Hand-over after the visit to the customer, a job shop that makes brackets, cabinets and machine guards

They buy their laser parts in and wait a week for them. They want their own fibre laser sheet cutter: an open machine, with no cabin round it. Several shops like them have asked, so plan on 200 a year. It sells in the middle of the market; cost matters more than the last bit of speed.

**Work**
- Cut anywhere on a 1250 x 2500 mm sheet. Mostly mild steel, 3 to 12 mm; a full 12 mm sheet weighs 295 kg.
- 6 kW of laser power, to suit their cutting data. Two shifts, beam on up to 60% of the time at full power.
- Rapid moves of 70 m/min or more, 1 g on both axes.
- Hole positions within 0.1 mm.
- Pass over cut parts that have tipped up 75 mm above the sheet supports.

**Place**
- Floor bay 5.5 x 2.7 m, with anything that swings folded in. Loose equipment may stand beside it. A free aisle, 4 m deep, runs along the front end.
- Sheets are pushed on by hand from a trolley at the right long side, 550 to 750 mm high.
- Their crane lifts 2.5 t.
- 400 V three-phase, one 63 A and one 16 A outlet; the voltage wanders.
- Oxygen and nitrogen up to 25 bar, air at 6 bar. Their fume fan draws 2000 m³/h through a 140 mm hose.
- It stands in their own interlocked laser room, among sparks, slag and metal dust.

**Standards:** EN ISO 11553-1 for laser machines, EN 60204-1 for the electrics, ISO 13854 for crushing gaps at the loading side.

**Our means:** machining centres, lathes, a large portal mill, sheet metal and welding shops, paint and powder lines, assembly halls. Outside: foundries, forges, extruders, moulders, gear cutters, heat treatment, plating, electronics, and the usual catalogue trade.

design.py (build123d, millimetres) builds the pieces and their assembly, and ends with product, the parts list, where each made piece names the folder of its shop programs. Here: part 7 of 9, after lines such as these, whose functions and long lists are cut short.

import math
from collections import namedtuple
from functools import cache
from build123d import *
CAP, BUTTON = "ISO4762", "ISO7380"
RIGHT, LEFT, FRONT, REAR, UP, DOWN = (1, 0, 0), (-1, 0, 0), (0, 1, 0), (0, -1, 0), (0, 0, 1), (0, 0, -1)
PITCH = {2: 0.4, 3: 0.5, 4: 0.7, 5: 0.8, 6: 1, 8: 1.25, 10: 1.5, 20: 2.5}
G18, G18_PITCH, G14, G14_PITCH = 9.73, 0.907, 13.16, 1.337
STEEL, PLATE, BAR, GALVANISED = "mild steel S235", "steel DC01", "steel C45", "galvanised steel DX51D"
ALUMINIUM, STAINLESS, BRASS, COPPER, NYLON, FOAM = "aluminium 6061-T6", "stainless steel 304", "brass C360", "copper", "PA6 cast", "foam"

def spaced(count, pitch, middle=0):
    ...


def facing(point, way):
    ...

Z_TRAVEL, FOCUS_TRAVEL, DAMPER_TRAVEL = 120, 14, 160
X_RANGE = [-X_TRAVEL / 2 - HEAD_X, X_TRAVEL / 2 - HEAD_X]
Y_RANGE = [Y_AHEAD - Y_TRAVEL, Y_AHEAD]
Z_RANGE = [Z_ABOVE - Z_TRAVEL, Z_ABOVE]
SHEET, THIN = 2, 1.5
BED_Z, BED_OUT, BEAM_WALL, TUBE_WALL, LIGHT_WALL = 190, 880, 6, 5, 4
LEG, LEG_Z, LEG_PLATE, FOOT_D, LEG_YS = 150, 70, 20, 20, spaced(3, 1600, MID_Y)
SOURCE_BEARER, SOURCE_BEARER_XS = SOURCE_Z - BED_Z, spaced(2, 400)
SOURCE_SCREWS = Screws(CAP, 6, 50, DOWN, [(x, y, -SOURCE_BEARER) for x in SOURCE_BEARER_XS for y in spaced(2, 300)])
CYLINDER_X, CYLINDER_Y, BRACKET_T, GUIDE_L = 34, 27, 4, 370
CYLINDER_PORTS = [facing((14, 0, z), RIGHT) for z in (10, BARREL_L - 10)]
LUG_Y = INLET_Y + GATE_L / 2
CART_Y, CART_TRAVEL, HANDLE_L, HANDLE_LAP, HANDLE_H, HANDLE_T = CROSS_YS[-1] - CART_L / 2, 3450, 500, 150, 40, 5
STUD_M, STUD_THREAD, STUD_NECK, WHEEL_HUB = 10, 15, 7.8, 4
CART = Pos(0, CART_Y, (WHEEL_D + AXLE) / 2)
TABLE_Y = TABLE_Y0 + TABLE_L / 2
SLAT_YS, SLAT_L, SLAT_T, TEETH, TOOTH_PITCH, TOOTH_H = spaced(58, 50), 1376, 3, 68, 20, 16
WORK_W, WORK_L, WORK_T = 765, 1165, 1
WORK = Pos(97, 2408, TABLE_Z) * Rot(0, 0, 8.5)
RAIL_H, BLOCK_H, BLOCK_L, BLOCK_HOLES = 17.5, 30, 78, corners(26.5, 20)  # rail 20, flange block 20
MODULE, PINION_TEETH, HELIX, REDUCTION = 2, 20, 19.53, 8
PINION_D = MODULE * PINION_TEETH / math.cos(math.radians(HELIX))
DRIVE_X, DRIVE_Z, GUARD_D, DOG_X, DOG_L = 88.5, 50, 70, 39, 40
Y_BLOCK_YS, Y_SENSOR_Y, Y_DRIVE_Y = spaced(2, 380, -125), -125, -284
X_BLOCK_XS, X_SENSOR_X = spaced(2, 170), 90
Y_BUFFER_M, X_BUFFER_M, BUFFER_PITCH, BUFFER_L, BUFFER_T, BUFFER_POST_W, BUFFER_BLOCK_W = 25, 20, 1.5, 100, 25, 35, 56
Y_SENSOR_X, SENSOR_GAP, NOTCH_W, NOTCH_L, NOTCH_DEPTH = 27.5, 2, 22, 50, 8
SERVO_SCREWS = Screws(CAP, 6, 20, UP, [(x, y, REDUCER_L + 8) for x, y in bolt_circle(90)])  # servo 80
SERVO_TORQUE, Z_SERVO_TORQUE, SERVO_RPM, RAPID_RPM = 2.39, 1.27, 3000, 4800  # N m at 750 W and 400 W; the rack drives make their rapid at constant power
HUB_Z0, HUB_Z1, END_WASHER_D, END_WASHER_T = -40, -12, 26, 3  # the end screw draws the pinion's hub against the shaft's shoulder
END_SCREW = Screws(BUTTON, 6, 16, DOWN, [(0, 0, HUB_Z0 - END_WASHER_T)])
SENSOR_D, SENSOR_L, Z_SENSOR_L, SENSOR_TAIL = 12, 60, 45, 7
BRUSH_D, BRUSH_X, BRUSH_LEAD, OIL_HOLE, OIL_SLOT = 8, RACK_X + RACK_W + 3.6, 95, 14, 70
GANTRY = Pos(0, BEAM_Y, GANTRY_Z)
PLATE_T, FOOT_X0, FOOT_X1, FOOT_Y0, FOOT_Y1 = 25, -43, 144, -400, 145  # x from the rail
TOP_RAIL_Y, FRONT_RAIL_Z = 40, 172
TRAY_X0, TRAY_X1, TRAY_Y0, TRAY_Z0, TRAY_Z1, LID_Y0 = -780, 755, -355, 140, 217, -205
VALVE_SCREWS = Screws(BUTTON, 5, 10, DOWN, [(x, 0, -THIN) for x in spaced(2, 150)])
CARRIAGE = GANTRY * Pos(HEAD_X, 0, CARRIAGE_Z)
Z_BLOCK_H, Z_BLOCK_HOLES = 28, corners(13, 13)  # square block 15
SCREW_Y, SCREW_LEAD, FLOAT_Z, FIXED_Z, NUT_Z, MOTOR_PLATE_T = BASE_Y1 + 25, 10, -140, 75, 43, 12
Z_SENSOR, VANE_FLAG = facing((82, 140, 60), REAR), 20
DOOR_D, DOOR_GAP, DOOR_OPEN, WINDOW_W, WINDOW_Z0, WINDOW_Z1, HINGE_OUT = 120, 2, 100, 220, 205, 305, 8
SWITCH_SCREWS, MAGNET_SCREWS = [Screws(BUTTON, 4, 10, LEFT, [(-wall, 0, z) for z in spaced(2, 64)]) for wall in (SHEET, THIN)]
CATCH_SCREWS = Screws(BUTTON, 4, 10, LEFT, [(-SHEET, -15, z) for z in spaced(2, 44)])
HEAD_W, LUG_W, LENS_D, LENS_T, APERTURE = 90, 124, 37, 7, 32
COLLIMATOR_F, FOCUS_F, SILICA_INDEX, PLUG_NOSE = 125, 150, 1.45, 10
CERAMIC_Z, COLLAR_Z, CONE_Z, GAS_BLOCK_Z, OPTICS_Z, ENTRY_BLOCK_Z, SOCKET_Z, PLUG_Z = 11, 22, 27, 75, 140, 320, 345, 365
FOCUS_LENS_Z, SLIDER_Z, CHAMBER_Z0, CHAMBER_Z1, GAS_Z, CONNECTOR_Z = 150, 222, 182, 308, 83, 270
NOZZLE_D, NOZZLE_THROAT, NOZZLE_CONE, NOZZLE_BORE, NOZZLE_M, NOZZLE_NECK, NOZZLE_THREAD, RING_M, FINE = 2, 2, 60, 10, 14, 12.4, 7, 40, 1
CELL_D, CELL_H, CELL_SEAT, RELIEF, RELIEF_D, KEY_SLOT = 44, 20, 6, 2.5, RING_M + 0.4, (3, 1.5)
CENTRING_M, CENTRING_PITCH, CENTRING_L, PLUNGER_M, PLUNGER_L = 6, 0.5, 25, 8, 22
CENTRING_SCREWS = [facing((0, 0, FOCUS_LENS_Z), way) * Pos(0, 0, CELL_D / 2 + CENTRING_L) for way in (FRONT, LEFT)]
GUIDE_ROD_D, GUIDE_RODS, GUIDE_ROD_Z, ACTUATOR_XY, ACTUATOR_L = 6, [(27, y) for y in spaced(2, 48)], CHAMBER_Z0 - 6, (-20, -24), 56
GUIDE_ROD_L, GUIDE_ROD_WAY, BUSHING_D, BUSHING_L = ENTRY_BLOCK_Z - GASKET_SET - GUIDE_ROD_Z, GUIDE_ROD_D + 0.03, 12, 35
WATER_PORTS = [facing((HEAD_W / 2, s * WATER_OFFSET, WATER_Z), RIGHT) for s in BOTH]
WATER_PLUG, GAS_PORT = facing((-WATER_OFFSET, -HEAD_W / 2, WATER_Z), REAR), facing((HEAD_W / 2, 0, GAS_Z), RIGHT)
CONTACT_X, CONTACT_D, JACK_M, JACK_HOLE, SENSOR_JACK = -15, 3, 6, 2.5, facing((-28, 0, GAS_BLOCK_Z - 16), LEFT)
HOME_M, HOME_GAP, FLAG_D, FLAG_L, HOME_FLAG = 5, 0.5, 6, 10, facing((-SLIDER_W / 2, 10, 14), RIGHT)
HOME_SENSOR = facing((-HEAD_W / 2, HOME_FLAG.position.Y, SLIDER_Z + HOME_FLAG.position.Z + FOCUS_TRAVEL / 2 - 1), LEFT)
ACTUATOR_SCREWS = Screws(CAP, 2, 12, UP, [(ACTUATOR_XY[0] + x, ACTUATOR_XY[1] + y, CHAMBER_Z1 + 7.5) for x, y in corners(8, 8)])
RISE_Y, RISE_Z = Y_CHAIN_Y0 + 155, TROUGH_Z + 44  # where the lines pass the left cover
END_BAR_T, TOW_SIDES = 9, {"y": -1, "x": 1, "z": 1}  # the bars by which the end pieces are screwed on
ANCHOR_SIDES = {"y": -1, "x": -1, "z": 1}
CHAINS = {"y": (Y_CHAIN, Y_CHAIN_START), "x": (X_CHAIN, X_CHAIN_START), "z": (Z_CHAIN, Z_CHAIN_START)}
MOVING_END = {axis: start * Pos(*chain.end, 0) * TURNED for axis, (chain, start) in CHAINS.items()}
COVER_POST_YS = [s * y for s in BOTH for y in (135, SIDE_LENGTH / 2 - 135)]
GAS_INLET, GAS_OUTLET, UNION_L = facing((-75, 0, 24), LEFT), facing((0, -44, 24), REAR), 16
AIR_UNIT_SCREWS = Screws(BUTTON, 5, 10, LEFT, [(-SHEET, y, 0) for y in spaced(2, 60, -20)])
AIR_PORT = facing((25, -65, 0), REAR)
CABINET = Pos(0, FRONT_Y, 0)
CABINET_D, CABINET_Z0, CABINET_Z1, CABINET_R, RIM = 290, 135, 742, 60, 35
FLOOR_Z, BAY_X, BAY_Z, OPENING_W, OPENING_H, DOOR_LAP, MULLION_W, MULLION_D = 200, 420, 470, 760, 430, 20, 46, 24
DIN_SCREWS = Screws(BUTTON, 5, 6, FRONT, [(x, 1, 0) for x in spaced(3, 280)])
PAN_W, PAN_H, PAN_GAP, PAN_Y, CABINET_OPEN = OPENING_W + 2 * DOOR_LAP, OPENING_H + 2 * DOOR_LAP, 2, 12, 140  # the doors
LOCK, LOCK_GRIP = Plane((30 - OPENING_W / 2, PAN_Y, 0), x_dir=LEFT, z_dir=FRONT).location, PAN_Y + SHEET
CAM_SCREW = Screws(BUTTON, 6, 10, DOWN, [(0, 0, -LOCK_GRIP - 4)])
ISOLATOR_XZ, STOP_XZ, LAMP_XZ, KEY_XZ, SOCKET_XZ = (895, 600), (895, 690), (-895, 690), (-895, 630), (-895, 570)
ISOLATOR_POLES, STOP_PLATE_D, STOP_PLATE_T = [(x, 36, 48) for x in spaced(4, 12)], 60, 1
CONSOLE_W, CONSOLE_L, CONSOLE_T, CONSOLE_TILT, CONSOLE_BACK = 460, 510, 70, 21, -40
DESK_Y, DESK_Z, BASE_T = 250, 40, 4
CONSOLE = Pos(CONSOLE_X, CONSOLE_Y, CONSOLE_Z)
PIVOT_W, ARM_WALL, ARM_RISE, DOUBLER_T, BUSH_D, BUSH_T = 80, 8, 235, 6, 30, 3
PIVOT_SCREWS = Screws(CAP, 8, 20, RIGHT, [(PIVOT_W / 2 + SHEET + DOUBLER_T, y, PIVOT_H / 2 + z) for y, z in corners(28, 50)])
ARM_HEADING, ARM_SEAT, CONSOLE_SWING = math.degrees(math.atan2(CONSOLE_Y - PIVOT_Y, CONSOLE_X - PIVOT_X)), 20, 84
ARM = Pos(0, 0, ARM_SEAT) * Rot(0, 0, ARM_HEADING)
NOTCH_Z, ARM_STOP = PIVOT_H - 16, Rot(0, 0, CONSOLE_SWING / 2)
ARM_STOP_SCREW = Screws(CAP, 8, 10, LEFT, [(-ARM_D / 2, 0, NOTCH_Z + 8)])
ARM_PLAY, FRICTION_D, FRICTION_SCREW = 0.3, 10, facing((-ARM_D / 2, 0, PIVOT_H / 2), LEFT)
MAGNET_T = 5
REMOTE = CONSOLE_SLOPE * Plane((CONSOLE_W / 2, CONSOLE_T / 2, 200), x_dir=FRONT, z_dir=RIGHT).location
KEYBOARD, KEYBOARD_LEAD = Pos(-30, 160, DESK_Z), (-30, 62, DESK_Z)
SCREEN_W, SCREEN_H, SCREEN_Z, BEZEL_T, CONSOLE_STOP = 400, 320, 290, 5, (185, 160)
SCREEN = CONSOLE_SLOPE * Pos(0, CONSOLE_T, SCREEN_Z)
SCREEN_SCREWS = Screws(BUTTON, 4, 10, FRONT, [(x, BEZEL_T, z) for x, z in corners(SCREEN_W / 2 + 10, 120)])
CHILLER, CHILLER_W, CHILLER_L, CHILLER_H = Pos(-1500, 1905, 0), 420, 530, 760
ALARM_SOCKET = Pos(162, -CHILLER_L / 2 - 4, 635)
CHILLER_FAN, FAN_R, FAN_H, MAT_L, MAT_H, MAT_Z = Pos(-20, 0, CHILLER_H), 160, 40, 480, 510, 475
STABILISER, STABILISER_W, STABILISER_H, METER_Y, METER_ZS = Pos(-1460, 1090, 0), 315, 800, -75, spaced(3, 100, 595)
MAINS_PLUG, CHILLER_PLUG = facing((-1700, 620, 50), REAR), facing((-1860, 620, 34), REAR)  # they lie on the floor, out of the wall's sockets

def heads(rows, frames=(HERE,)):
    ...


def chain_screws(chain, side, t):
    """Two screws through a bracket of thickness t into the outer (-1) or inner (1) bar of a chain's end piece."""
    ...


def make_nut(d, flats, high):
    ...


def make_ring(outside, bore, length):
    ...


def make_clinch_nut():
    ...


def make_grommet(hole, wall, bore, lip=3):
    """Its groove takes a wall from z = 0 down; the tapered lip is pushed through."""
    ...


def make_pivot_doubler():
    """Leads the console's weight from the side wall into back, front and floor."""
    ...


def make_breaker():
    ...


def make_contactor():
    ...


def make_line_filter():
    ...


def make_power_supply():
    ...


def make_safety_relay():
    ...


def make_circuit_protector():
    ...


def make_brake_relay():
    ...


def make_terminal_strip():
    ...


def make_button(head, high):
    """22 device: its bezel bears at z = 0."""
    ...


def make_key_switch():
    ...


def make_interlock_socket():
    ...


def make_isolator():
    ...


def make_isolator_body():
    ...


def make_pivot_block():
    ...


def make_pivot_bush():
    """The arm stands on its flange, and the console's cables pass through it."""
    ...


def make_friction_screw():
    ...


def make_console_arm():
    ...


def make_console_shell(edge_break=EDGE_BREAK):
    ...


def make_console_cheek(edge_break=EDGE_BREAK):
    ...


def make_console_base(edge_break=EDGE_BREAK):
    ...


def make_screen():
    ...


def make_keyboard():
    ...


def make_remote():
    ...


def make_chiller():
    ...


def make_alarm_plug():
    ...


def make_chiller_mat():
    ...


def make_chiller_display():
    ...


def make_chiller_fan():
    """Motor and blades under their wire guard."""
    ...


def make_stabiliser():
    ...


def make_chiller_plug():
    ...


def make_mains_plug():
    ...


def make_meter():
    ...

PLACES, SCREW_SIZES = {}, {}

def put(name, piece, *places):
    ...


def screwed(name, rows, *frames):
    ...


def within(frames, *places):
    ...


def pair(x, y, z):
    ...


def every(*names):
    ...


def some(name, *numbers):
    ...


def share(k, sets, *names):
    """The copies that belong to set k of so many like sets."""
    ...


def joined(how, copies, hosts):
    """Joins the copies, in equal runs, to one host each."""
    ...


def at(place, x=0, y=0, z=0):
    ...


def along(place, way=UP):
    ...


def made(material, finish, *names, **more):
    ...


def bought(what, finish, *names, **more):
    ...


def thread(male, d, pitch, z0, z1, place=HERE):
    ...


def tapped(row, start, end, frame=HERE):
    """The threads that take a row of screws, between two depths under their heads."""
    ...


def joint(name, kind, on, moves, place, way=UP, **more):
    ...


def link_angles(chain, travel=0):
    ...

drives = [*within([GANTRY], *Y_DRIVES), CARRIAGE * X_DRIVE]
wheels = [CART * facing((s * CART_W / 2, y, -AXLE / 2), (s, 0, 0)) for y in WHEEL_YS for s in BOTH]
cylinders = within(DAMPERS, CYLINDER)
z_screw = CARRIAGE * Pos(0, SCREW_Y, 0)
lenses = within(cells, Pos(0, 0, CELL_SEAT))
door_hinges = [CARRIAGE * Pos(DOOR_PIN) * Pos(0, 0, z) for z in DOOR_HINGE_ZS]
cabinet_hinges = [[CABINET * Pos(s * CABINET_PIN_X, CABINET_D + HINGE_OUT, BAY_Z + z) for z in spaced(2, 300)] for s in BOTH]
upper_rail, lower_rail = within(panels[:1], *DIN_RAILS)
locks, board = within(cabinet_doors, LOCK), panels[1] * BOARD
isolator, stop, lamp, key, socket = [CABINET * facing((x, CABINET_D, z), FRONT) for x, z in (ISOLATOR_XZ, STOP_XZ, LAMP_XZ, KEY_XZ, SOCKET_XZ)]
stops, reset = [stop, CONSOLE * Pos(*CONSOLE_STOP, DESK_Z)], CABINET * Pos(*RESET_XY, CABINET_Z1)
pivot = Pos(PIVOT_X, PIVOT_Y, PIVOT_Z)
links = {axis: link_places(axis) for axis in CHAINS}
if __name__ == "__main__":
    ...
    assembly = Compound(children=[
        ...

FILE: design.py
        *screwed("DIN rail screw", DIN_SCREWS, upper_rail, lower_rail),  # DIN rail screw
        *put("Breaker", make_breaker(), *[upper_rail * Pos(x, 0, 0) for x in (200, -30, 262.5)]),  # Breaker
        *put("Line filter", make_line_filter(), upper_rail * Pos(125, 0, 0)),  # Line filter
        *put("Contactor", make_contactor(), upper_rail * Pos(50, 0, 0), lower_rail * Pos(262.5, 0, 0)),  # Contactor
        *put("Safety relay", make_safety_relay(), upper_rail * Pos(-181.25, 0, 0)),  # Safety relay
        *put("Circuit protector", make_circuit_protector(), upper_rail * Pos(-262.5, 0, 0)),  # Circuit protector
        *put("Brake relay", make_brake_relay(), lower_rail * Pos(-275, 0, 0)),  # Brake relay
        *put("Power supply", make_power_supply(), upper_rail * Pos(-94, 0, 0)),  # Power supply
        *put("Terminal strip", make_terminal_strip(), lower_rail * Pos(-20, 0, 0)),  # Terminal strip
        *put("Isolator", make_isolator(), isolator),  # Isolator
        *put("Isolator body", make_isolator_body(), CABINET * Plane((ISOLATOR_XZ[0], CABINET_D - SHEET, ISOLATOR_XZ[1]), x_dir=RIGHT, z_dir=REAR).location),  # Isolator body
        *put("Stop plate", make_ring(STOP_PLATE_D, 22.5, STOP_PLATE_T), *stops),  # Stop plate
        *put("Stop button", make_button(40, 32), *within(stops, Pos(0, 0, STOP_PLATE_T))),  # Stop button
        *put("Reset button", make_button(24, 8), reset),  # Reset button
        *put("Emission lamp", make_button(26, 20), lamp),  # Emission lamp
        *put("Key switch", make_key_switch(), key),  # Key switch
        *put("Interlock socket", make_interlock_socket(), socket),  # Interlock socket
        *put("Button nut", make_nut(22, 27, 6), *within([stop, reset, lamp, key, socket], Pos(0, 0, -SHEET - 6)), stops[1] * Pos(0, 0, -THIN - 6)),  # Button nut

        *put("Pivot block", make_pivot_block(), pivot),  # Pivot block
        *put("Pivot doubler", make_pivot_doubler(), CABINET),  # Pivot doubler
        *put("Pivot bush", make_pivot_bush(), pivot * Pos(0, 0, ARM_SEAT)),  # Pivot bush
        *put("Friction screw", make_friction_screw(), pivot * FRICTION_SCREW),  # Friction screw
        *screwed("Pivot screw", PIVOT_SCREWS, pivot),  # Pivot screw
        *put("Console arm", make_console_arm(), pivot * ARM),  # Console arm
        *screwed("Arm stop screw", ARM_STOP_SCREW, pivot * ARM_STOP),  # Arm stop screw
        *put("Console base", make_console_base(), CONSOLE),  # Console base
        *put("Console shell", make_console_shell(), CONSOLE),  # Console shell
        *put("Console cheek", make_console_cheek(), *within([CONSOLE], *pair((CONSOLE_W - THIN) / 2, 0, 0))),  # Console cheek
        *put("Screen", make_screen(), CONSOLE * SCREEN),  # Screen
        *screwed("Screen screw", SCREEN_SCREWS, CONSOLE * SCREEN),  # Screen screw
        *put("Screen nut", make_clinch_nut(), *within(heads(SCREEN_SCREWS, [CONSOLE * SCREEN]), facing((0, 0, -BEZEL_T - THIN), DOWN))),  # Screen nut
        *put("Keyboard", make_keyboard(), CONSOLE * KEYBOARD),  # Keyboard
        *put("Remote", make_remote(), CONSOLE * REMOTE),  # Remote
        *put("Remote magnet", make_ring(56, 8, MAGNET_T), CONSOLE * REMOTE),  # Remote magnet
        *put("Desk grommet", make_grommet(16, THIN, 4), CONSOLE * Pos(KEYBOARD_LEAD)),  # Desk grommet
        *put("Arm grommet", make_grommet(BUSH_D, BASE_T, 23, lip=1.2), CONSOLE * Pos(0, 0, BASE_T)),  # Arm grommet
        *put("Base plug", make_grommet(40, BASE_T, 0), CONSOLE * Pos(*CONSOLE_STOP, BASE_T)),  # Base plug

        *put("Chiller", make_chiller(), CHILLER),  # Chiller
        *put("Chiller fan", make_chiller_fan(), CHILLER * CHILLER_FAN),  # Chiller fan
        *put("Chiller mat", make_chiller_mat(), CHILLER),  # Chiller mat
        *put("Chiller display", make_chiller_display(), CHILLER * Pos(-93, -CHILLER_L / 2, 620)),  # Chiller display
        *put("Alarm plug", make_alarm_plug(), CHILLER * ALARM_SOCKET),  # Alarm plug
        *put("Stabiliser", make_stabiliser(), STABILISER),  # Stabiliser
        *put("Chiller plug", make_chiller_plug(), CHILLER_PLUG),  # Chiller plug
        *put("Mains plug", make_mains_plug(), MAINS_PLUG),  # Mains plug
        *put("Meter", make_meter(), *[STABILISER * Pos(STABILISER_W / 2, METER_Y, z) for z in METER_ZS]),  # Meter
    ])


    # ---- Pieces
    BLACK, FRAME, WHITE, DARK = "#17181c paint", "#26282c paint", "#dcdfe2 paint", "#3a3d42 paint"
    LASER, COOLER = "fibre laser source 6 kW, 400 V 18 kW, water-cooled", "water chiller, two circuits, 400 V 5 kW"
    # Half the gantry is 6.3 kg cm2 at a motor's shaft, four times its rotor.
    REDUCER, MOTOR = f"planetary reducer 90, {REDUCTION}:1, with clamp hub", "AC servo motor 80, 230 V 750 W, rotor 1.56 kg cm2, 6000 rpm at most"
    pieces = {
        **made(STEEL, FRAME, "Right side beam", "Left side beam", "Rail beam", "End plate", "Rear cross member", "Front cross member", "Cross arm", "Table bearer",
               "Centre duct", "Bay tie", "Bay spine", "Source bearer", "Source tie", "Exhaust pipe", "Leg", "Cover post", "Seam post", "Ball rail", "Cart stop", "Lifting lug",
               "Gate rail", "Cylinder hood", "Apron", "Way pad", "Duct roof"),
        **made(STEEL, FRAME, "Buffer post", threads=[thread(False, Y_BUFFER_M, BUFFER_PITCH, 0, BUFFER_T, facing((0, 0, 0), FRONT))]),

        **made(STEEL, "blackened steel", "Buffer block", threads=[thread(False, X_BUFFER_M, BUFFER_PITCH, 0, BUFFER_T, facing((0, 0, 0), FRONT))]),
        **made(STEEL, FRAME, "Leg plate", threads=[thread(False, 20, 2.5, -LEG_PLATE, 0)]),
        **made(PLATE, FRAME, "Line tray", "Line divider", "Tube strap", "Cart track"),
        **made(STEEL, BLACK, "Table end bar", "Table front bar", "Table side bar", "Comb", "Table post", "Cart axle", "Cart wall", "Cart handle", "Chain mast", "X chain bracket"),
        **made(STEEL, "blackened steel", "Slat", "Cross shield", "Limit dog", "Damper gate", "Cylinder bracket", "Pinion washer"),
        **made(STEEL, WHITE, "Pivot block", "Pivot doubler", "Door rib", "Panel boss", "Console arm", "Console base", "Chain box wall"),
        **made("FR4", "#1d6b3a plastic", "Interface board"),
        **made(PLATE, BLACK, "Coil shelf", "Chute", "Cart tub", "Motor cover", "Motor cover top", "Way skirt", "Head door", "Rear panel", "Rear band",
               "Rear liner", "Chain trough", "Cabinet back"),
        **made(PLATE, WHITE, "End cap", "End cap top", "Cable tray", "Tray end", "Tray lid", "Chain box", "Chain box floor", "Hood", "Hood side", "Hood top",
               "Hood hatch", "Z chain bracket", "Right side cover", "Left side cover", "Left rear lid", "Left front lid", "Cabinet shell", "Cabinet rim", "Cabinet floor",
               "Cabinet front", "Cabinet door", "Floor tray", "Floor divider", "Mullion", "Console shell", "Console cheek"),
        **made(GALVANISED, "zinc steel", "Switchgear plate", "Amplifier plate"),
        **made(PLATE, "zinc steel", "Z vane"),
        **made(BAR, "blackened steel", "Drive plate", "Pinion guard"),
        **made(BAR, "zinc steel", "Wheel stud", threads=[thread(True, 10, 1.5, -3, -STUD_THREAD)]),
        **made(NYLON, "black plastic", "Wheel", "Pivot bush"),
        **made(ALUMINIUM, BLACK, "Riser", "Beam", "Beam end plate"),
        **made(ALUMINIUM, BLACK, "Right foot plate", threads=[thread(False, SENSOR_D, FINE, PLATE_T, 0, Pos(Y_SENSOR_X, Y_SENSOR_Y))]),
        **made(ALUMINIUM, BLACK, "Left foot plate", threads=[thread(False, SENSOR_D, FINE, PLATE_T, 0, Pos(-Y_SENSOR_X, Y_SENSOR_Y))]),
        **made(ALUMINIUM, "aluminium", "Carriage plate", threads=[thread(False, SENSOR_D, FINE, PLATE_T, 0, Pos(X_SENSOR_X, TOP_RAIL_Y - DOG_X))]),
        **made(ALUMINIUM, "aluminium", "Z base", threads=[thread(False, SENSOR_D, FINE, 11, 31, Z_SENSOR)]),
        **made(ALUMINIUM, "#3a3d42 anodised", "Damper guide"),
        **made(ALUMINIUM, "aluminium", "Nut housing", "Z motor plate", "Z slide", "Window drawer", "Optics cover", "Entry block"),
        **made(FOAM, "black rubber", "Drawer gasket", "Cover gasket", "Roof gasket"),  # closed-cell EPDM
        **made(ALUMINIUM, "aluminium", "Gas block", threads=[thread(False, G18, G18_PITCH, 0, -9, GAS_PORT)]),
        **made(ALUMINIUM, "aluminium", "Optics housing", threads=[
            *[thread(False, G18, G18_PITCH, 0, -9, port) for port in (*WATER_PORTS, WATER_PLUG)], thread(False, HOME_M, 0.5, 0, -6, HOME_SENSOR),
            thread(False, SENSOR_D, FINE, 0, -6, facing((-HEAD_W / 2, 0, CONNECTOR_Z), LEFT)),
            *[thread(False, CENTRING_M, CENTRING_PITCH, -2, 1 - CENTRING_L, screw) for screw in CENTRING_SCREWS]]),
        **made(ALUMINIUM, "aluminium", "Lens cell", threads=[thread(False, RING_M, FINE, CELL_H, CELL_SEAT + LENS_T)]),
        **made(BRASS, "brass", "Lens ring", threads=[thread(True, RING_M, FINE, 5, 0)]),
        **made(STAINLESS, "stainless steel", "Sensor cone", threads=[thread(True, RING_M, FINE, CONE_Z + 10, CONE_Z)]),
        **made(BRASS, "brass", "Ring nut", threads=[thread(False, RING_M, FINE, CONE_Z + 8, CONE_Z - 2.5)]),
        **made(BRASS, "brass", "Gas ring", "Aperture ring", "Collimator slider"),
        **made(COPPER, "copper", "Nozzle", threads=[thread(True, NOZZLE_M, FINE, CERAMIC_Z + 2, CERAMIC_Z + NOZZLE_THREAD)]),

        **{name: {"bought": f"{row.kind} M{row.d}x{row.length}", "finish": "blackened steel" if row.kind == CAP or "bellows" in name else "stainless steel"}
           for name, row in SCREW_SIZES.items()},
        **{name: {"bought": size} for name, size in {
            "Standoff": "STANDOFF M4x12", "Rod nut": "ISO4035 M10x1.25",
            "Sensor nut": "ISO4035 M12x1", "Dowel": "ISO2338 8x20", "Clinch nut": "CLINCH M4",
            "Y rack pin": "ISO2338 8x32", "X rack pin": "ISO2338 8x32", "Hatch nut": "CLINCH M4",
            "Screen nut": "CLINCH M4", "Inlet nut": "ISO4035 M14x1.5", "Z sensor nut": "ISO4035 M12x1", "Jack screw": "ISO4026 M8x10", "Cell screw": "ISO4026 M5x10",
            "Ceramic seal": "ORING 16x1.5", "Socket seal": "ORING 29x1.5", "Cone seal": "ORING 45x1.5", "Housing seal": "ORING 47x1.5",
            "Home flag": "ISO2338 6x10"}.items()},
        **bought("coated steel sheet, 1 thick", "#eceef4 paint", "Work sheet", material=GALVANISED, prop=True),
        **bought("levelling foot M20 with lock nut", "zinc steel", "Levelling foot", grams=1165, threads=[thread(True, 20, 2.5, LEG_Z - LEG_PLATE, 130)]),
        **bought(LASER, "#1f3fc4 paint", "Laser source", grams=68500, threads=tapped(SOURCE_SCREWS, SOURCE_BEARER, 53)),
        **bought(LASER, BLACK, "Source panel", grams=1400),
        **bought(LASER, "white plastic", "Source plug", grams=100),
        **bought("QBH fibre connector, receiver and plug", "stainless steel", "Fibre socket", "Fibre plug", grams=300),
        **bought("cable trunking 25 x 25 x 290, self-adhesive", "white plastic", "Trunking", material="PVC"),
        **bought("cable trunking 25 x 25 x 720, self-adhesive", "white plastic", "Top trunking", material="PVC"),
        **bought("air cylinder ISO 6432 25 x 160, 6 bar", "aluminium", "Cylinder barrel", grams=300,
                 threads=[thread(True, 22, 1.5, 0, -22), *[thread(False, G18, G18_PITCH, 0, -7.5, port) for port in CYLINDER_PORTS]]),
        **bought("air cylinder ISO 6432 25 x 160, 6 bar", "chrome", "Cylinder rod", grams=170,
                 threads=[thread(True, 10, 1.25, LUG_Y - CYLINDER_Y + 9, LUG_Y - CYLINDER_Y - 13)]),
        **bought("mounting nut M22x1.5", "zinc steel", "Cylinder nut", threads=[thread(False, 22, 1.5, 0, 8)]),
        **bought("compression fitting G1/8 for copper pipe 6", "brass", "Cylinder fitting", grams=15, threads=[thread(True, G18, G18_PITCH, 0, -6)]),
        **bought("swivel elbow G1/8 for tube 6", "chrome", "Water fitting", grams=25, threads=[thread(True, G18, G18_PITCH, 0, -6)]),
        **bought("air filter regulator G1/4 with gauge and lockable dump valve, 6 bar", "grey plastic", "Air unit", grams=600,
                 threads=[thread(False, G14, G14_PITCH, 0, -14, AIR_PORT), *tapped(AIR_UNIT_SCREWS, SHEET, 12.4)]),
        **bought("air valve manifold, three 5/2 solenoid valves 24 V 3 W", "aluminium", "Zone valves", grams=900),
        **bought("hook-and-loop cable strap 14 with self-adhesive pad", "black rubber", "Coil tie", material="fabric"),
        **bought("wire-ribbed extraction hose 140", "black rubber", "Exhaust hose", material="PVC", flexible=True),
        **bought("worm-drive hose clip 130-150", "stainless steel", "Hose clip"),
        **bought("linear guide 20, long", "steel", "Y rail"),
        **bought("linear guide 20, short", "steel", "X rail"),
        **{name: {"bought": f"linear guide 20, {length}", "finish": "steel", "grams": 400,
                  "threads": [thread(False, 6, 1, BLOCK_H, 20, Pos(x, y)) for x, y in BLOCK_HOLES]} for name, length in (("Y block", "long"), ("X block", "short"))},
        **bought("linear guide 15, with grease extensions", "steel", "Z rail"),
        **bought("linear guide 15, with grease extensions", "steel", "Z block", grams=180, threads=[thread(False, 4, 0.7, Z_BLOCK_H, Z_BLOCK_H - 7, Pos(x, y)) for x, y in Z_BLOCK_HOLES]),
        **bought("helical rack set module 2, 20 teeth, long", "blackened steel", "Y rack"),
        **bought("helical rack set module 2, 20 teeth, short", "blackened steel", "X rack"),
        **bought("helical rack set module 2, 20 teeth, long", "steel", "Y pinion"),
        **bought("helical rack set module 2, 20 teeth, short", "steel", "X pinion"),
        **bought("hydraulic shock absorber M25x1.5, stroke 25, 220 J, with lock nut", "blackened steel", "Y buffer", grams=330,
                 threads=[thread(True, Y_BUFFER_M, BUFFER_PITCH, 0, -BUFFER_T)]),
        **bought("hydraulic shock absorber M20x1.5, stroke 25, 110 J, with lock nut", "blackened steel", "Buffer", grams=200,
                 threads=[thread(True, X_BUFFER_M, BUFFER_PITCH, 0, -BUFFER_T)]),
        **{name: {"bought": f"inductive sensor M12 x {length}, range 4, 24 V", "finish": "chrome", "grams": 30, "threads": [thread(True, SENSOR_D, FINE, length, 0)]}
           for name, length in (("Limit sensor", SENSOR_L), ("Z sensor", Z_SENSOR_L))},
        **bought("inductive sensor M5, range 1.5, 24 V", "chrome", "Home sensor", grams=3, threads=[thread(True, HOME_M, 0.5, 0, -8)]),
        **bought("buffer ring 28 x 18", "black rubber", "Upper Z buffer", material="rubber PU"),
        **bought("buffer sleeve 28 x 18", "black rubber", "Lower Z buffer", material="rubber PU"),
        **bought("timed oil pump 24 V 10 W, tank 0.3 l with level switch", "grey plastic", "Oil pump", grams=900, threads=tapped(VALVE_SCREWS, THIN, 12.4)),
        **bought("oil distributor, five metered outlets for tube 4", "brass", "Oil distributor", grams=180),
        **bought("oiling brush M8 for tube 4", "brass", "Oil brush", grams=20, threads=[thread(True, BRUSH_D, 1.25, 0, -PLATE_T)]),
        **bought("coded magnetic safety switch 24 V", "#e8c81e plastic", "Door switch", material="PA6", threads=tapped(SWITCH_SCREWS, SHEET, 12)),
        **bought("magnetic catch 90 N", "black plastic", "Door catch", material="PA6", grams=60, threads=tapped(CATCH_SCREWS, SHEET, 12)),
        **bought("coded actuating magnet", "#e8c81e plastic", "Door magnet", material="PA6", threads=tapped(MAGNET_SCREWS, THIN, 12)),
        **bought(f"hardened and ground shaft 6 g6 x {GUIDE_ROD_L}", "steel", "Guide rod"),
        **bought("linear ball bushing LM6LUU, 6 x 12 x 35, with wipers", "steel", "Slider bushing", grams=16),
        **bought("fine adjusting screw M6x0.5 x 25, flat tip, with a locking and sealing patch", "stainless steel", "Centring screw",
                 threads=[thread(True, CENTRING_M, CENTRING_PITCH, 0, -CENTRING_L)]),
        **bought("spring plunger M8 x 22, stroke 3, 15 to 35 N, with a locking and sealing patch", "stainless steel", "Centring plunger", grams=6,
                 threads=[thread(True, PLUNGER_M, PITCH[PLUNGER_M], 0, -PLUNGER_L)]),
        **bought("PTFE washer 32 x 37 x 1", "white plastic", "Window seat", material="PTFE"),
        **bought("spring-energised PTFE face seal 30.4 x 37.2 x 3.9, 30 bar", "white plastic", "Drawer seal", material="PTFE", flexible=True),
        **bought("sealing plug G1/8", "stainless steel", "Water plug", threads=[thread(True, G18, G18_PITCH, 0, -8)]),
        **bought("sprung contact pin in a sleeve, 3 x 31", "brass", "Contact pin"),
        **bought("coaxial panel jack M6", "brass", "Sensor jack", threads=[thread(True, JACK_M, 1, 0, -5)]),
        **bought("capacitive height preamplifier 24 V 1 W", "aluminium", "Preamplifier", grams=80),
        **bought(REDUCER, "aluminium", "Reducer case", grams=2600, threads=tapped(SERVO_SCREWS, 8, 23)),
        **bought(REDUCER, "steel", "Reducer output", threads=tapped(END_SCREW, END_WASHER_T + 0.5, END_SCREW.length + 3)),
        **bought(REDUCER, "steel", "Reducer input"),
        **bought(MOTOR, BLACK, "Servo case", grams=2200),
        **bought(MOTOR, "steel", "Servo shaft"),
        **bought("AC servo motor 60, 230 V 400 W, with 24 V brake", BLACK, "Z servo case", grams=1500),
        **bought("AC servo motor 60, 230 V 400 W, with 24 V brake", "steel", "Z servo shaft"),
        **bought("fixed bearing unit BK 12", "blackened steel", "Fixed support", "Fixed race"),
        **bought("floating bearing unit BF 12", "blackened steel", "Floating support", "Floating race"),
        **bought("ball screw 16 x 10, with grease extension", "steel", "Ball screw", threads=[thread(True, 12, 1, 24, 36)]),
        **bought("ball screw 16 x 10, with grease extension", "steel", "Ball nut"),
        **bought("bearing locknut M12x1", "blackened steel", "Screw locknut", threads=[thread(False, 12, 1, 0, 8)]),
        **bought("clamp coupling 32, bores 10 and 14", "aluminium", "Coupling", grams=70),
        **bought("weld-on hinge 60", BLACK, "Door hinge pin", "Door hinge eye", material=STEEL),
        **bought("weld-on hinge 80", WHITE, "Cabinet hinge pin", "Cabinet hinge eye", material=STEEL),
        **bought("laser safety pane 1080 nm, 244 x 124 x 3", "#2c3a34 plastic", "Door pane", material="acrylic"),
        **bought("ceramic nozzle holder 32, M14", "white plastic", "Ceramic ring", material="ceramic Al2O3", threads=[thread(False, 14, 1, CERAMIC_Z, CERAMIC_Z + 8)]),
        **bought("swivel elbow G1/8 for gas hose 8, 30 bar", "brass", "Gas fitting", threads=[thread(True, G18, G18_PITCH, 0, -6)]),
        **bought("gas line regulator G1/4 with filter and gauge, 30 bar, stud M14x1.5", "brass", "Gas regulator", grams=700,
                 threads=[thread(True, 14, 1.5, 0, -UNION_L), thread(False, G14, G14_PITCH, 0, -14, GAS_INLET)]),
        **bought("bulkhead union M14x1.5 for tube 6", "brass", "Inlet union", threads=[thread(True, 14, 1.5, 0, -UNION_L)]),
        **bought("assist gas valve unit with check valves and pressure switches, 30 bar, 24 V 20 W", "aluminium", "Gas valves", grams=1500, threads=tapped(VALVE_SCREWS, THIN, 12.4)),
        **bought("panel connector M12, 12 poles", "chrome", "Head connector", threads=[thread(True, 12, 1, 0, -6)]),
        **bought("protective window 37 x 7, coated", "clear", "Protective window", material="quartz glass"),
        **bought(f"focusing lens 37, f {FOCUS_F}", "clear", "Focusing lens", material="quartz glass"),
        **bought(f"collimator lens 37, f {COLLIMATOR_F}", "clear", "Collimator lens", material="quartz glass"),
        **bought("linear stepper actuator 20, 24 V 4 W", BLACK, "Focus actuator case", grams=80,
                 threads=tapped(ACTUATOR_SCREWS, 7.5, 13.2, Pos(*ACTUATOR_XY, CHAMBER_Z1).inverse())),
        **bought("linear stepper actuator 20, 24 V 4 W", "steel", "Focus actuator rod", threads=[thread(True, 3, 0.5, 0, -7)]),
        **bought("pleated way cover, flame-proof", "black rubber", "Rear bellows", "Front bellows", "Left bellows", "Right bellows", material="fabric"),
        **bought("cable chain link 45 x 82, R 120, snap-open", "black plastic", "Y chain link", material="PA6-GF30"),
        **bought("cable chain link 45 x 62, R 110, snap-open", "black plastic", "X chain link", material="PA6-GF30"),
        **bought("cable chain link 22 x 47, R 90, snap-open", "black plastic", "Z chain link", material="PA6-GF30"),
        **bought("cable chain pin", "#e8c81e plastic", "Y chain pin", "X chain pin", "Z chain pin", material="PA6"),
        **{f"{axis.upper()} chain {end}": {"bought": f"cable chain {kind} end piece with strain relief, snap-open", "finish": "black plastic", "material": "PA6-GF30",
                                           "threads": tapped(chain_screws(chain, foot, 0), 0, END_BAR_T)}
           for axis, (chain, _) in CHAINS.items() for end, kind, foot in (("anchor", "fixed", ANCHOR_SIDES[axis]), ("end", "moving", TOW_SIDES[axis]))},
        **bought("ball transfer unit 25, stud M8", "chrome", "Ball transfer", threads=[thread(True, 8, 1.25, 0, -15)]),
        **bought("quarter-turn lock 22, wing knob with key", "black plastic", "Lock body", material="zinc", threads=[thread(True, 22, 1.5, 0, 1 - LOCK_GRIP)]),
        **bought("quarter-turn lock 22, wing knob with key", "black plastic", "Lock knob", material="zinc", threads=tapped(CAM_SCREW, 0.2, 13)),
        **bought("lock cam 45, steel", "zinc steel", "Lock cam", material=STEEL),
        **bought("thin nut M22x1.5", "zinc steel", "Lock nut", threads=[thread(False, 22, 1.5, 0, 6)]),
        **bought("hollow sealing profile 11 x 12.4, self-adhesive", "black rubber", "Door seal", material="rubber EPDM", grams=150),
        **bought("filter fan 150, snap-in, 24 V 8 W", "grey plastic", "Filter fan", material="ABS V0", grams=450),
        **bought("exit filter 150, snap-in", "grey plastic", "Exit filter", material="ABS V0", grams=150),
        **bought("cable gland M32x1.5", "grey plastic", "Mains gland", material="PA6", threads=[thread(True, 32, 1.5, 0, -10)]),
        **bought("cable gland M25x1.5 with a two-hole insert", "grey plastic", "Console gland", material="PA6", threads=[thread(True, 25, 1.5, 0, -10)]),
        **bought("gland nut M32x1.5", "grey plastic", "Mains gland nut", material="PA6", threads=[thread(False, 32, 1.5, 0, 7)]),
        **bought("gland nut M25x1.5", "grey plastic", "Console gland nut", material="PA6", threads=[thread(False, 25, 1.5, 0, 6)]),
        **{name: {"bought": what, "finish": "black rubber", "material": "rubber EPDM"} for name, what in {
            "Signal insert": "slit cable entry insert 26 x 100 for 20 lines of 4 to 7", "Power insert": "slit cable entry insert 26 x 100 for 5 lines of 7 to 18",
            "Motor cover trim": "edge trim for sheet of 1.5, 470 long",
            "Arm grommet": "grommet for a hole of 30", "Desk grommet": "grommet for a hole of 16",
            "Base plug": "blind grommet for a hole of 40", "Slot grommet": "edge trim for sheet of 4, 285 long", "Port grommet": "grommet for a hole of 42",
            "Wall grommet": "slit grommet for a slot of 150 x 58", "Valve hatch": "blind grommet for an opening of 180 x 150",
            "Hood grommet": "edge trim for sheet of 2, 310 long", "Hood top grommet": "slit grommet for a slot of 56 x 36"}.items()},
        **bought("half of a split cable entry frame 70 x 108 with strain relief, snap-in", "black plastic", "Entry frame", material="PA6"),
        **bought("thrust screw M10x16 with nylon pad", "blackened steel", "Friction screw", threads=[thread(True, 10, 1.5, 2, 18)]),
        **bought("earthing weld stud M6 with flange", "steel", "Earth stud", material=STAINLESS, threads=[thread(True, 6, 1, 3, 13)]),
        **bought("ring cable lug M6", "chrome", "Earth lug", material=COPPER),
        **bought("tinned ring cable lug M5", "chrome", "Bonding lug", material=COPPER),
        **bought("serrated flange nut M6, DIN 6923", "zinc steel", "Earth nut", threads=[thread(False, 6, 1, 0, 6)]),
        **bought("tinned earthing braid 16 mm2, 150 between eyes for M6", "chrome", "Bonding braid", material=COPPER, grams=35),
        **bought("slotted wiring duct 40 x 60", "grey plastic", "Wire duct", material="PVC"),
        **bought("lid for wiring duct 40", "grey plastic", "Wire duct lid", material="PVC"),
        **bought("EMC line filter 400 V 16 A, three phases and neutral", "aluminium", "Line filter", grams=800, material="PA6"),
        **bought("servo amplifier 230 V 750 W, with safe torque off and dynamic brake", "dark grey plastic", "Servo amplifier", grams=1400),
        **bought("cutting controller with height control, 24 V 40 W", "dark grey plastic", "Controller", grams=1500),
        **bought("DIN rail 35 x 7.5", "zinc steel", "DIN rail"),
        **bought("circuit breaker, 3 poles, 400 V", "white plastic", "Breaker", grams=350, material="PA6"),
        **bought("contactor 400 V 40 A, 4 poles and a mirror contact, coil 24 V", "grey plastic", "Contactor", grams=400, material="PA6"),
        **bought("safety relay 24 V, two channels, with instant and delayed contacts", "#e8c81e plastic", "Safety relay", grams=350, material="PA6"),
        **bought("electronic circuit breaker 24 V, five channels of 1 to 6 A", "grey plastic", "Circuit protector", grams=170, material="PA6"),
        **bought("coupling relay 24 V 6 A with suppressor", "grey plastic", "Brake relay", grams=70, material="PA6"),
        **bought("power supply 400 V to 24 V 240 W", "grey plastic", "Power supply", grams=900, material="PA6"),
        **bought("terminal blocks with earth blocks, 28 ways", "grey plastic", "Terminal strip", grams=500, material="PA6"),
        **bought("padlockable rotary handle 64", "#d0281e plastic", "Isolator", grams=80, material="PA6", threads=[thread(True, 22, 1, 0, -20)]),
        **bought("main circuit breaker and isolating switch 400 V 40 A, 4 poles", "black plastic", "Isolator body", grams=450, material="PA6", threads=[thread(False, 22, 1, 0, 20)]),
        **bought("emergency stop button 22, 24 V", "#d0281e plastic", "Stop button", grams=70, threads=[thread(True, 22, 1, 0, -20)]),
        **bought("push button 22, 24 V", "black plastic", "Reset button", grams=40, threads=[thread(True, 22, 1, 0, -20)]),
        **bought("legend plate 60", "#e8c81e plastic", "Stop plate", material="PVC"),
        **bought("signal lamp 22 with LED, 24 V 0.5 W", "#e8901e plastic", "Emission lamp", grams=30, threads=[thread(True, 22, 1, 0, -20)]),
        **bought("key switch 22, 24 V", "chrome", "Key switch", grams=70, threads=[thread(True, 22, 1, 0, -20)]),
        **bought("panel socket 22 for an M12 plug, 24 V", "black plastic", "Interlock socket", grams=30, threads=[thread(True, 22, 1, 0, -20)]),
        **bought("wireless handheld remote with its holding magnet", "dark grey plastic", "Remote", grams=140),
        **bought("wireless handheld remote with its holding magnet", "black rubber", "Remote magnet", grams=55),
        **bought("fixing nut M22x1", "black plastic", "Button nut", material="PA6", threads=[thread(False, 22, 1, 0, 6)]),
        **bought("panel computer 19 inch, 24 V 60 W", "black plastic", "Screen", grams=5000),
        **bought("mains plug 400 V 63 A, 5 pins", "#b8433c plastic", "Mains plug", material="PA6", grams=700),
        **bought("mains plug 400 V 16 A, 5 pins", "#b8433c plastic", "Chiller plug", material="PA6", grams=170),
        **bought("keyboard, 5 V", "black plastic", "Keyboard", grams=500),
        **bought(COOLER, "#e6ebf4 paint", "Chiller", grams=77500),
        **bought(COOLER, DARK, "Chiller fan", grams=2000),
        **bought(COOLER, "black plastic", "Chiller mat", "Chiller display", grams=250),
        **bought(COOLER, "grey plastic", "Alarm plug", grams=20),
        **bought("voltage stabiliser 400 V 30 kVA", BLACK, "Stabiliser", grams=70000),
        **bought("voltage stabiliser 400 V 30 kVA", "white plastic", "Meter", grams=60),
    }

    # ---- What moves as one
    DRIVE_NAMES, HANDS, PINIONS = ("right y", "left y", "x"), ("Right", "Left"), every("Y pinion", "X pinion")
    DRIVE_SET = ("Drive plate", "Drive plate screw", "Reducer case", "Reducer screw", "Servo case", "Servo screw", "Limit sensor", "Sensor nut", "Jack screw",
                 "Pinion guard", "Oil brush")
    EARTH_SET, FILTERS = ("Earth stud", "Earth lug", "Earth nut"), ("Filter fan", "Exit filter")
    CELL_SET, LENSES = ("Lens cell", "Lens ring"), ("Focusing lens", "Collimator lens")
    CHILLER_SET, PANEL_SET = ("Chiller", "Chiller fan", "Chiller mat", "Chiller display", "Alarm plug"), ("Reset button", "Emission lamp", "Key switch", "Interlock socket")

    def chain_fixed(axis):
        return [f"{axis} chain anchor-1", *every(f"{axis} anchor screw")]

    def chain_towed(axis):
        return [f"{axis} chain end-1", *every(f"{axis} chain pin")[-2:], *every(f"{axis} tow screw")]

    def chain_link(axis, k):
        return [f"{axis} chain link-{k + 1}", *some(f"{axis} chain pin", 2 * k + 1, 2 * k + 2)]

    bodies = {
        "bed": every("Right side beam"),
        "gantry": [
            *every("Beam", "Y block", "Y block screw", "Right foot plate", "Left foot plate", "Riser", "Riser screw", "Dowel", "Beam screw", "Beam end plate",
                   "Beam end screw", "End cap", "End cap top", "End cap screw", "Motor cover", "Motor cover top", "Motor cover screw", "Cable tray", "Tray end",
                   "Tray screw", "Clinch nut", "Tray lid", "Lid screw", "Chain box", "Chain box floor", "Chain box wall", "X rail", "X rail screw", "X rack",
                   "X rack screw", "X rack pin", "Gas valves", "Valve screw", "Rear bellows", "Front bellows", "Way skirt", "Skirt screw", "Oil pump", "Pump screw",
                   "Wall grommet", "Port grommet", "Motor cover trim", "Chain box screw"), *share(4, 5, *EARTH_SET),
            *share(0, 3, *DRIVE_SET), *share(1, 3, *DRIVE_SET), *every("Buffer", "Buffer block", "Buffer screw", "Limit dog", "Dog screw"),
            *every("Y bellows screw")[4:-4], *some("X bellows screw", 1, 2, 7, 8), *chain_towed("Y"), *chain_fixed("X")],
        "carriage": [
            *every("Carriage plate", "X block", "Top block screw", "Z base", "Front block screw", "Z base screw", "Z rail", "Z rail screw", "Fixed support",
                   "Floating support", "Support screw", "Z motor plate", "Motor plate screw", "Z servo case", "Z servo screw", "Hood", "Hood side", "Hood top",
                   "Z chain bracket", "X chain bracket", "Hood screw", "Door hinge pin", "Left bellows", "Right bellows", "Oil distributor", "Distributor screw",
                   "Upper Z buffer", "Lower Z buffer", "Z sensor", "Z sensor nut", "Hood grommet", "Hood top grommet", "Door switch", "Door switch screw",
                   "Door catch", "Door catch screw", "Hood hatch", "Hatch screw", "Hatch nut"),
            *share(2, 3, *DRIVE_SET), *every("X bellows screw")[2:-2], *some("Bonding lug", 1, 2), "Bonding screw-1", *chain_towed("X"), *chain_fixed("Z")],
        "head": [
            *every("Z slide", "Z block", "Z block screw", "Ball nut", "Nut housing", "Ball nut screw", "Nut housing screw", "Chain mast", "Mast screw", "Nozzle",
                   "Ceramic ring", "Ring nut", "Sensor cone", "Cone screw", "Gas ring", "Gas block screw", "Housing seal", "Gas fitting", "Window drawer",
                   "Protective window", "Drawer screw", "Optics housing", "Head screw", "Optics cover", "Optics cover screw", "Focusing lens", "Guide rod",
                   "Focus actuator case", "Actuator screw", "Entry block", "Entry block screw", "Fibre socket", "Socket screw", "Fibre plug", "Z vane",
                   "Vane screw", "Ceramic seal", "Contact pin", "Sensor jack", "Cone seal", "Gas block", "Window seat", "Drawer seal", "Water fitting", "Water plug",
                   "Aperture ring", "Home sensor", "Preamplifier", "Preamplifier screw", "Head connector", "Drawer gasket", "Cover gasket", "Roof gasket",
                   "Socket seal", "Centring screw", "Centring plunger"),
            *share(0, 2, *CELL_SET), "Bonding lug-3", "Bonding screw-2", *chain_towed("Z")],
        "collimator": [*every("Collimator slider", "Collimator lens", "Focus actuator rod", "Cell screw", "Slider bushing", "Home flag"), *share(1, 2, *CELL_SET)],
        "z screw": every("Ball screw", "Fixed race", "Floating race", "Screw locknut", "Coupling", "Z servo shaft"),
        **{f"{name} pinion": [PINIONS[k], *share(k, 3, "Reducer output", "Pinion washer", "Pinion end screw")] for k, name in enumerate(DRIVE_NAMES)},
        **{f"{name} rotor": share(k, 3, "Servo shaft", "Reducer input") for k, name in enumerate(DRIVE_NAMES)},
        "head door": every("Head door", "Door pane", "Door hinge eye", "Door magnet", "Door magnet screw"),
        **{f"{hand.lower()} door": [*share(k, 2, "Cabinet door", "Door rib", "Cabinet hinge eye", "Door seal", "Lock body", "Lock nut"), *share(k, 5, *EARTH_SET), *every(FILTERS[k])]
           for k, hand in enumerate(HANDS)},
        **{f"{hand.lower()} lock": share(k, 2, "Lock knob", "Lock cam", "Cam screw") for k, hand in enumerate(HANDS)},
        "console": [*every("Console arm", "Console base", "Console shell", "Console cheek", "Screen", "Screen screw", "Screen nut", "Keyboard",
                           "Arm stop screw", "Desk grommet", "Arm grommet", "Base plug", "Remote", "Remote magnet"), "Stop plate-2", "Stop button-2", "Button nut-6"],
        **{f"damper {k + 1}": share(k, 6, "Damper gate", "Cylinder rod", "Rod nut") for k in range(6)},
        "cart": every("Cart tub", "Cart wall", "Cart handle", "Cart axle", "Wheel stud"),
        **{f"wheel {k + 1}": share(k, 6, "Wheel") for k in range(6)},
        **{f"{axis} link {k + 1}": chain_link(axis.upper(), k) for axis in CHAINS for k in range(len(links[axis]))},
    }

    side_beams = every("Right side beam", "Left side beam")
    joins = [
        *[[copy, side_beams[k % 2], "weld"] for k, copy in enumerate(every("Rail beam", "End plate", "Cross arm", "Table bearer", "Leg", "Lifting lug"))],
        *[[copy, beam, "weld"] for copy in every("Rear cross member", "Front cross member", "Bay tie") for beam in side_beams],
        *[[copy, f"Rail beam-{k % 2 + 1}", "weld"] for k, copy in enumerate(every("Way pad", "End plate"))],
        *joined("weld", every("Rear cross member", "Front cross member", "Cross arm", "Table bearer"), ["Centre duct-1"]),
        *joined("weld", every("Bay spine", "Source bearer", "Exhaust pipe"), ["Rear cross member-1"]), ["Bay spine-1", "Bay tie-1", "weld"],
        ["Apron-1", "Table bearer-2", "weld"], *[join for host in ("Rail beam", "Way pad") for join in joined("weld", every("Buffer post"), every(host))],
        *joined("weld", [*side_beams, *every("Source bearer")], ["Source tie-1"]),
        *[[post, host, "weld"] for post in every("Cover post")[:len(COVER_POST_YS)] for host in ("Right side beam-1", "Ball rail-1")],
        *joined("weld", every("Cover post", "Seam post", "Line tray")[len(COVER_POST_YS):], ["Left side beam-1"]),
        *joined("weld", [*every("Cylinder hood", "Gate rail"), *every("Tube strap")[:-1]], ["Centre duct-1"]), ["Tube strap-4", "Cross arm-4", "weld"],
        *joined("weld", every("Earth stud"), every("Cabinet door", "Cabinet floor", "Left side beam", "Chain box wall")),  # stud welds
        *joined("weld", every("Cabinet shell", "Cabinet back", "Cabinet floor"), ["Pivot doubler-1"]),
        *[[f"Cart track-{k % 2 + 1}", arm, "weld"] for k, arm in enumerate(every("Cross arm"))],
        *[[track, member, "weld"] for track in every("Cart track") for member in every("Rear cross member", "Front cross member")],
        *[[copy, bar, "weld"] for copy in every("Table side bar", "Comb") for bar in every("Table end bar", "Table front bar")],
        *[[copy, f"Table side bar-{k % 2 + 1}", "weld"] for k, copy in enumerate(every("Table post"))],
        *[join for name, host in (
            ("Cart stop", "Rear cross member"), ("Cart axle", "Cart tub"), ("Cart wall", "Cart tub"), ("Cart handle", "Cart tub"),
            ("Line divider", "Line tray"), ("Floor divider", "Floor tray"), ("Leg plate", "Leg"), ("End cap top", "End cap"), ("Motor cover", "Motor cover top"),
            ("Tray end", "Cable tray"), ("Chain box wall", "Cable tray"), ("Chain box floor", "Chain box"),
            ("Hood side", "Hood"), ("Hood top", "Hood"), ("Hood top", "Hood side"),
            ("X chain bracket", "Hood"), ("Z chain bracket", "Hood top"), ("Door hinge pin", "Hood"), ("Door hinge eye", "Head door"),
            ("Cabinet shell", "Cabinet rim"), ("Cabinet back", "Cabinet shell"), ("Cabinet floor", "Cabinet shell"), ("Cabinet front", "Cabinet shell"),
            ("Cabinet floor", "Cabinet back"), ("Cabinet front", "Cabinet floor"), ("Floor tray", "Cabinet floor"),
            ("Mullion", "Cabinet front"), ("Mullion", "Cabinet floor"), ("Mullion", "Cabinet shell"),
            ("Panel boss", "Cabinet back"), ("Cabinet hinge pin", "Cabinet front"), ("Door rib", "Cabinet door"), ("Console base", "Console arm"),
            ("Console shell", "Console base"), ("Console cheek", "Console shell"), ("Rear panel", "Rear band"), ("Rear liner", "Rear band"))
          for join in joined("weld", every(name), every(host))],
        *joined("weld", every("Cabinet hinge eye"), every("Cabinet door")),
        ["Trunking-1", "Left side beam-1", "glue"], ["Door pane-1", "Head door-1", "glue"], *joined("glue", every("Door seal"), every("Cabinet door")),
        *joined("press", every("Standoff"), ["Amplifier plate-1"]), *joined("press", every("Hatch nut"), every("Hood side", "Hood")),  # self-clinching
        *joined("snap", every(*FILTERS, "Wire duct lid"), every("Cabinet door", "Wire duct")),
        *joined("snap", every("Slot grommet", "Valve hatch", "Desk grommet", "Arm grommet", "Base plug"),
                every("Left side cover", "Left side cover", "Console shell", "Console base", "Console base")),
        [*every("Entry frame"), "snap"], *joined("snap", every("Entry frame"), every("Cabinet back")),
        *joined("rests", every("Cross shield"), every("Cross arm", "Front cross member", "Front cross member")),
        *joined("snap", every("Wall grommet", "Port grommet", "Motor cover trim", "Hood grommet", "Hood top grommet"),
                every("Chain box wall", "Tray end", "Motor cover", "Hood side", "Hood top")),
        *joined("press", every("Pinion guard"), every("Right foot plate", "Left foot plate", "Carriage plate")),
        *joined("press", every("Drawer seal"), every("Window drawer")), *joined("glue", every("Drawer gasket"), every("Window drawer")),
        ["Home flag-1", "Collimator slider-1", "press"], ["Slider bushing-1", "Collimator slider-1", "glue"],
        *joined("glue", every("Coil tie"), ["Coil shelf-1"]), ["Top trunking-1", "Cabinet back-1", "glue"],
        ["Remote magnet-1", "Remote-1", "glue"], ["Remote magnet-1", "Console cheek-1", "magnet"],
        *joined("glue", every("Upper Z buffer", "Lower Z buffer", "Contact pin"), every("Fixed support", "Floating support", "Sensor cone")),
        ["Hose clip-1", "Exhaust hose-1", "clamp"], ["Exhaust hose-1", "Exhaust pipe-1", "press"],  # the hose slips on, and its clip squeezes it
        ["Coupling-1", "Ball screw-1", "clamp"], ["Coupling-1", "Z servo shaft-1", "clamp"], *joined("clamp", every("Reducer input"), every("Servo shaft")),
        *joined("press", every("Fixed race", "Floating race"), ["Ball screw-1"]),  # push fits, held by the locknut and by the floating unit's circlip
        *joined("press", every("Dowel"), every("Beam")),
        *joined("press", every("Y rack pin", "X rack pin"), every("Way pad", "Beam")),
        *joined("press", every("Clinch nut"), ["Cable tray-1"]), *joined("press", every("Screen nut"), ["Console shell-1"]),  # self-clinching
        *[join for axis in "YXZ" for join in joined("press", every(f"{axis} chain pin"), [*every(f"{axis} chain link"), f"{axis} chain end-1"])],
        *joined("snap", [*every("Breaker", "Line filter", "Safety relay", "Power supply", "Circuit protector"), "Contactor-1"], ["DIN rail-1"]),
        *joined("snap", ["Terminal strip-1", "Contactor-2", "Brake relay-1"], ["DIN rail-2"]),
        *[[slat, comb, "rests"] for slat in every("Slat") for comb in some("Comb", 3, 4)],
        *[["Work sheet-1", slat, "rests"] for slat, y in zip(every("Slat")[::2], SLAT_YS[::2]) if abs(TABLE_Y + y - WORK.position.Y) < WORK_L / 2],
        ["Keyboard-1", "Console shell-1", "rests"],
    ]

    CHAIN_BODIES = {"y": ("bed", "gantry"), "x": ("gantry", "carriage"), "z": ("carriage", "head")}
    drawn = {axis: link_angles(chain) for axis, (chain, _) in CHAINS.items()}
    joints = [
        joint("y axis", "slide", "bed", "gantry", GANTRY, FRONT, range=Y_RANGE),
        joint("x axis", "slide", "gantry", "carriage", CARRIAGE, RIGHT, range=X_RANGE),
        joint("z axis", "slide", "carriage", "head", z_screw, range=Z_RANGE),
        joint("focus", "slide", "head", "collimator", lenses[1], range=spaced(2, FOCUS_TRAVEL)),
        joint("z screw", "hinge", "carriage", "z screw", z_screw),
        *[joint(f"{name} {part}", "hinge", on, f"{name} {part}", drive)
          for name, on, drive in zip(DRIVE_NAMES, ("gantry", "gantry", "carriage"), drives) for part in ("pinion", "rotor")],
        joint("head door", "hinge", "carriage", "head door", door_hinges[0], range=[0, DOOR_OPEN], lifts_off=True),  # from open to shut; it has no stop when open
        *[joint(f"{hand.lower()} door", "hinge", "bed", f"{hand.lower()} door", hinges[0], way, range=[0, CABINET_OPEN], lifts_off=True, after={f"{hand.lower()} lock": 90})
          for hand, hinges, way in zip(HANDS, cabinet_hinges, (DOWN, UP))],
        *[joint(f"{hand.lower()} lock", "hinge", f"{hand.lower()} door", f"{hand.lower()} lock", lock, range=[0, 90], holds_by=[cam, "Cabinet front-1"])
          for hand, lock, cam in zip(HANDS, locks, every("Lock cam"))],
        joint("console", "hinge", "bed", "console", pivot, range=[-CONSOLE_SWING, 0], lifts_off=True, holds_by=["Friction screw-1", "Console arm-1"]),
        *[joint(f"damper {k + 1}", "slide", "bed", f"damper {k + 1}", place, range=[0, DAMPER_TRAVEL]) for k, place in enumerate(cylinders)],
        joint("cart", "slide", "bed", "cart", CART, FRONT, range=[0, CART_TRAVEL], comes_out=True, lifts_off=True),
        *[joint(f"wheel {k + 1}", "hinge", "cart", f"wheel {k + 1}", place) for k, place in enumerate(wheels)],
        *[joint(f"{axis} link {k + 1}", "hinge", f"{axis} link {k}" if k else CHAIN_BODIES[axis][0], f"{axis} link {k + 1}", links[axis][k],
                range=[round(-angle - 0.01, 2), round(CHAINS[axis][0].stop - angle + 0.01, 2)], limp=True) for axis in CHAINS for k, angle in enumerate(drawn[axis])],
    ]
    loops = [{"between": [f"{axis} link {len(links[axis])}", CHAIN_BODIES[axis][1]], "at": at(MOVING_END[axis]), "axis": along(MOVING_END[axis])} for axis in CHAINS]
    PINION_TURN = 360 / (math.pi * PINION_D)  # degrees a millimetre
    couples = [
        *[{"follows": f"{name} pinion", "drive": f"{name[-1]} axis", "ratio": sense * PINION_TURN, "between": [pinion, rack], "unit": True}
          for name, sense, pinion, rack in zip(DRIVE_NAMES, (1, -1, 1), PINIONS, every("Y rack", "X rack"))],
        *[{"follows": f"{name} rotor", "drive": f"{name} pinion", "ratio": REDUCTION, "between": share(k, 3, "Reducer input", "Reducer output"), "unit": True}
          for k, name in enumerate(DRIVE_NAMES)],
        {"follows": "z screw", "drive": "z axis", "ratio": -360 / SCREW_LEAD, "between": ["Ball screw-1", "Ball nut-1"], "unit": True},
    ]
    RACK_FORCE = round(SERVO_TORQUE * SERVO_RPM / RAPID_RPM * REDUCTION * 0.95 / (PINION_D / 2000))
    RACK_SPEED = round(RAPID_RPM / 60 / REDUCTION * math.pi * PINION_D)
    SCREW_FORCE = round(Z_SERVO_TORQUE * 2 * math.pi * 0.9 / (SCREW_LEAD / 1000))

    motors = [
        {"joint": "y axis", "by": ["Servo case-1", "Servo shaft-1"], "rated": 2 * RACK_FORCE, "peak": 6 * RACK_FORCE, "speed": RACK_SPEED},  # both Y motors together, though only the right one is named
        {"joint": "x axis", "by": ["Servo case-3", "Servo shaft-3"], "rated": RACK_FORCE, "peak": 3 * RACK_FORCE, "speed": RACK_SPEED},
        {"joint": "z axis", "by": ["Z servo case-1", "Z servo shaft-1"], "rated": SCREW_FORCE, "peak": 3 * SCREW_FORCE, "speed": SERVO_RPM / 60 * SCREW_LEAD, "brake": True},
        {"joint": "focus", "by": ["Focus actuator case-1", "Focus actuator rod-1"], "rated": 40, "peak": 60, "speed": 20},
        *[{"joint": f"damper {k + 1}", "by": share(k, 6, "Cylinder barrel", "Cylinder rod"), "rated": 245, "peak": 295, "speed": 300} for k in range(6)],
    ]

    # ---- Lines: each has a slot (u across, v high) in each chain
    BLACK_LINE, GREY_LINE, ORANGE_LINE, BLUE_LINE, YELLOW_LINE = "black rubber", "#c9cdd2 plastic", "#e2701e plastic", "#2c6be0 plastic", "#e3cf1a plastic"
    PHASES, NEUTRAL, CONTROL_LINE = ("#6b4226 plastic", "black plastic", "#7d8087 plastic"), "#7fb8ec plastic", "#1b2f8a plastic"
    EARTH_LINE, OIL_LINE = "#7fb62a plastic", "#d9c9a0 plastic"
    CABINET_FLOOR, UNDER_BED, FIBRE_X, FIBRE_Z, FIBRE_R, OIL_R = FLOOR_Z + SHEET, BED_Z - 30, -BED_OUT - 5, RISE_Z + 14, 92, 42
    BOX_TURN_Y, BOX_TURN_Z, DUCT_LANE_Y = -160, TRAY_Z0 + 38, LID_Y0 + 6
    # The head's lines lie side by side: their lanes in the Z chain, what is added to these in the X chain, their layer, and their lanes in the Y chain
    HEAD_LANES, HEAD_SHIFT, HEAD_LAYER = {"head": 16.5, "water in": 8.5, "fibre": 0, "water out": -8.5, "gas": -16.5, "oil": -23.5}, 10, 5
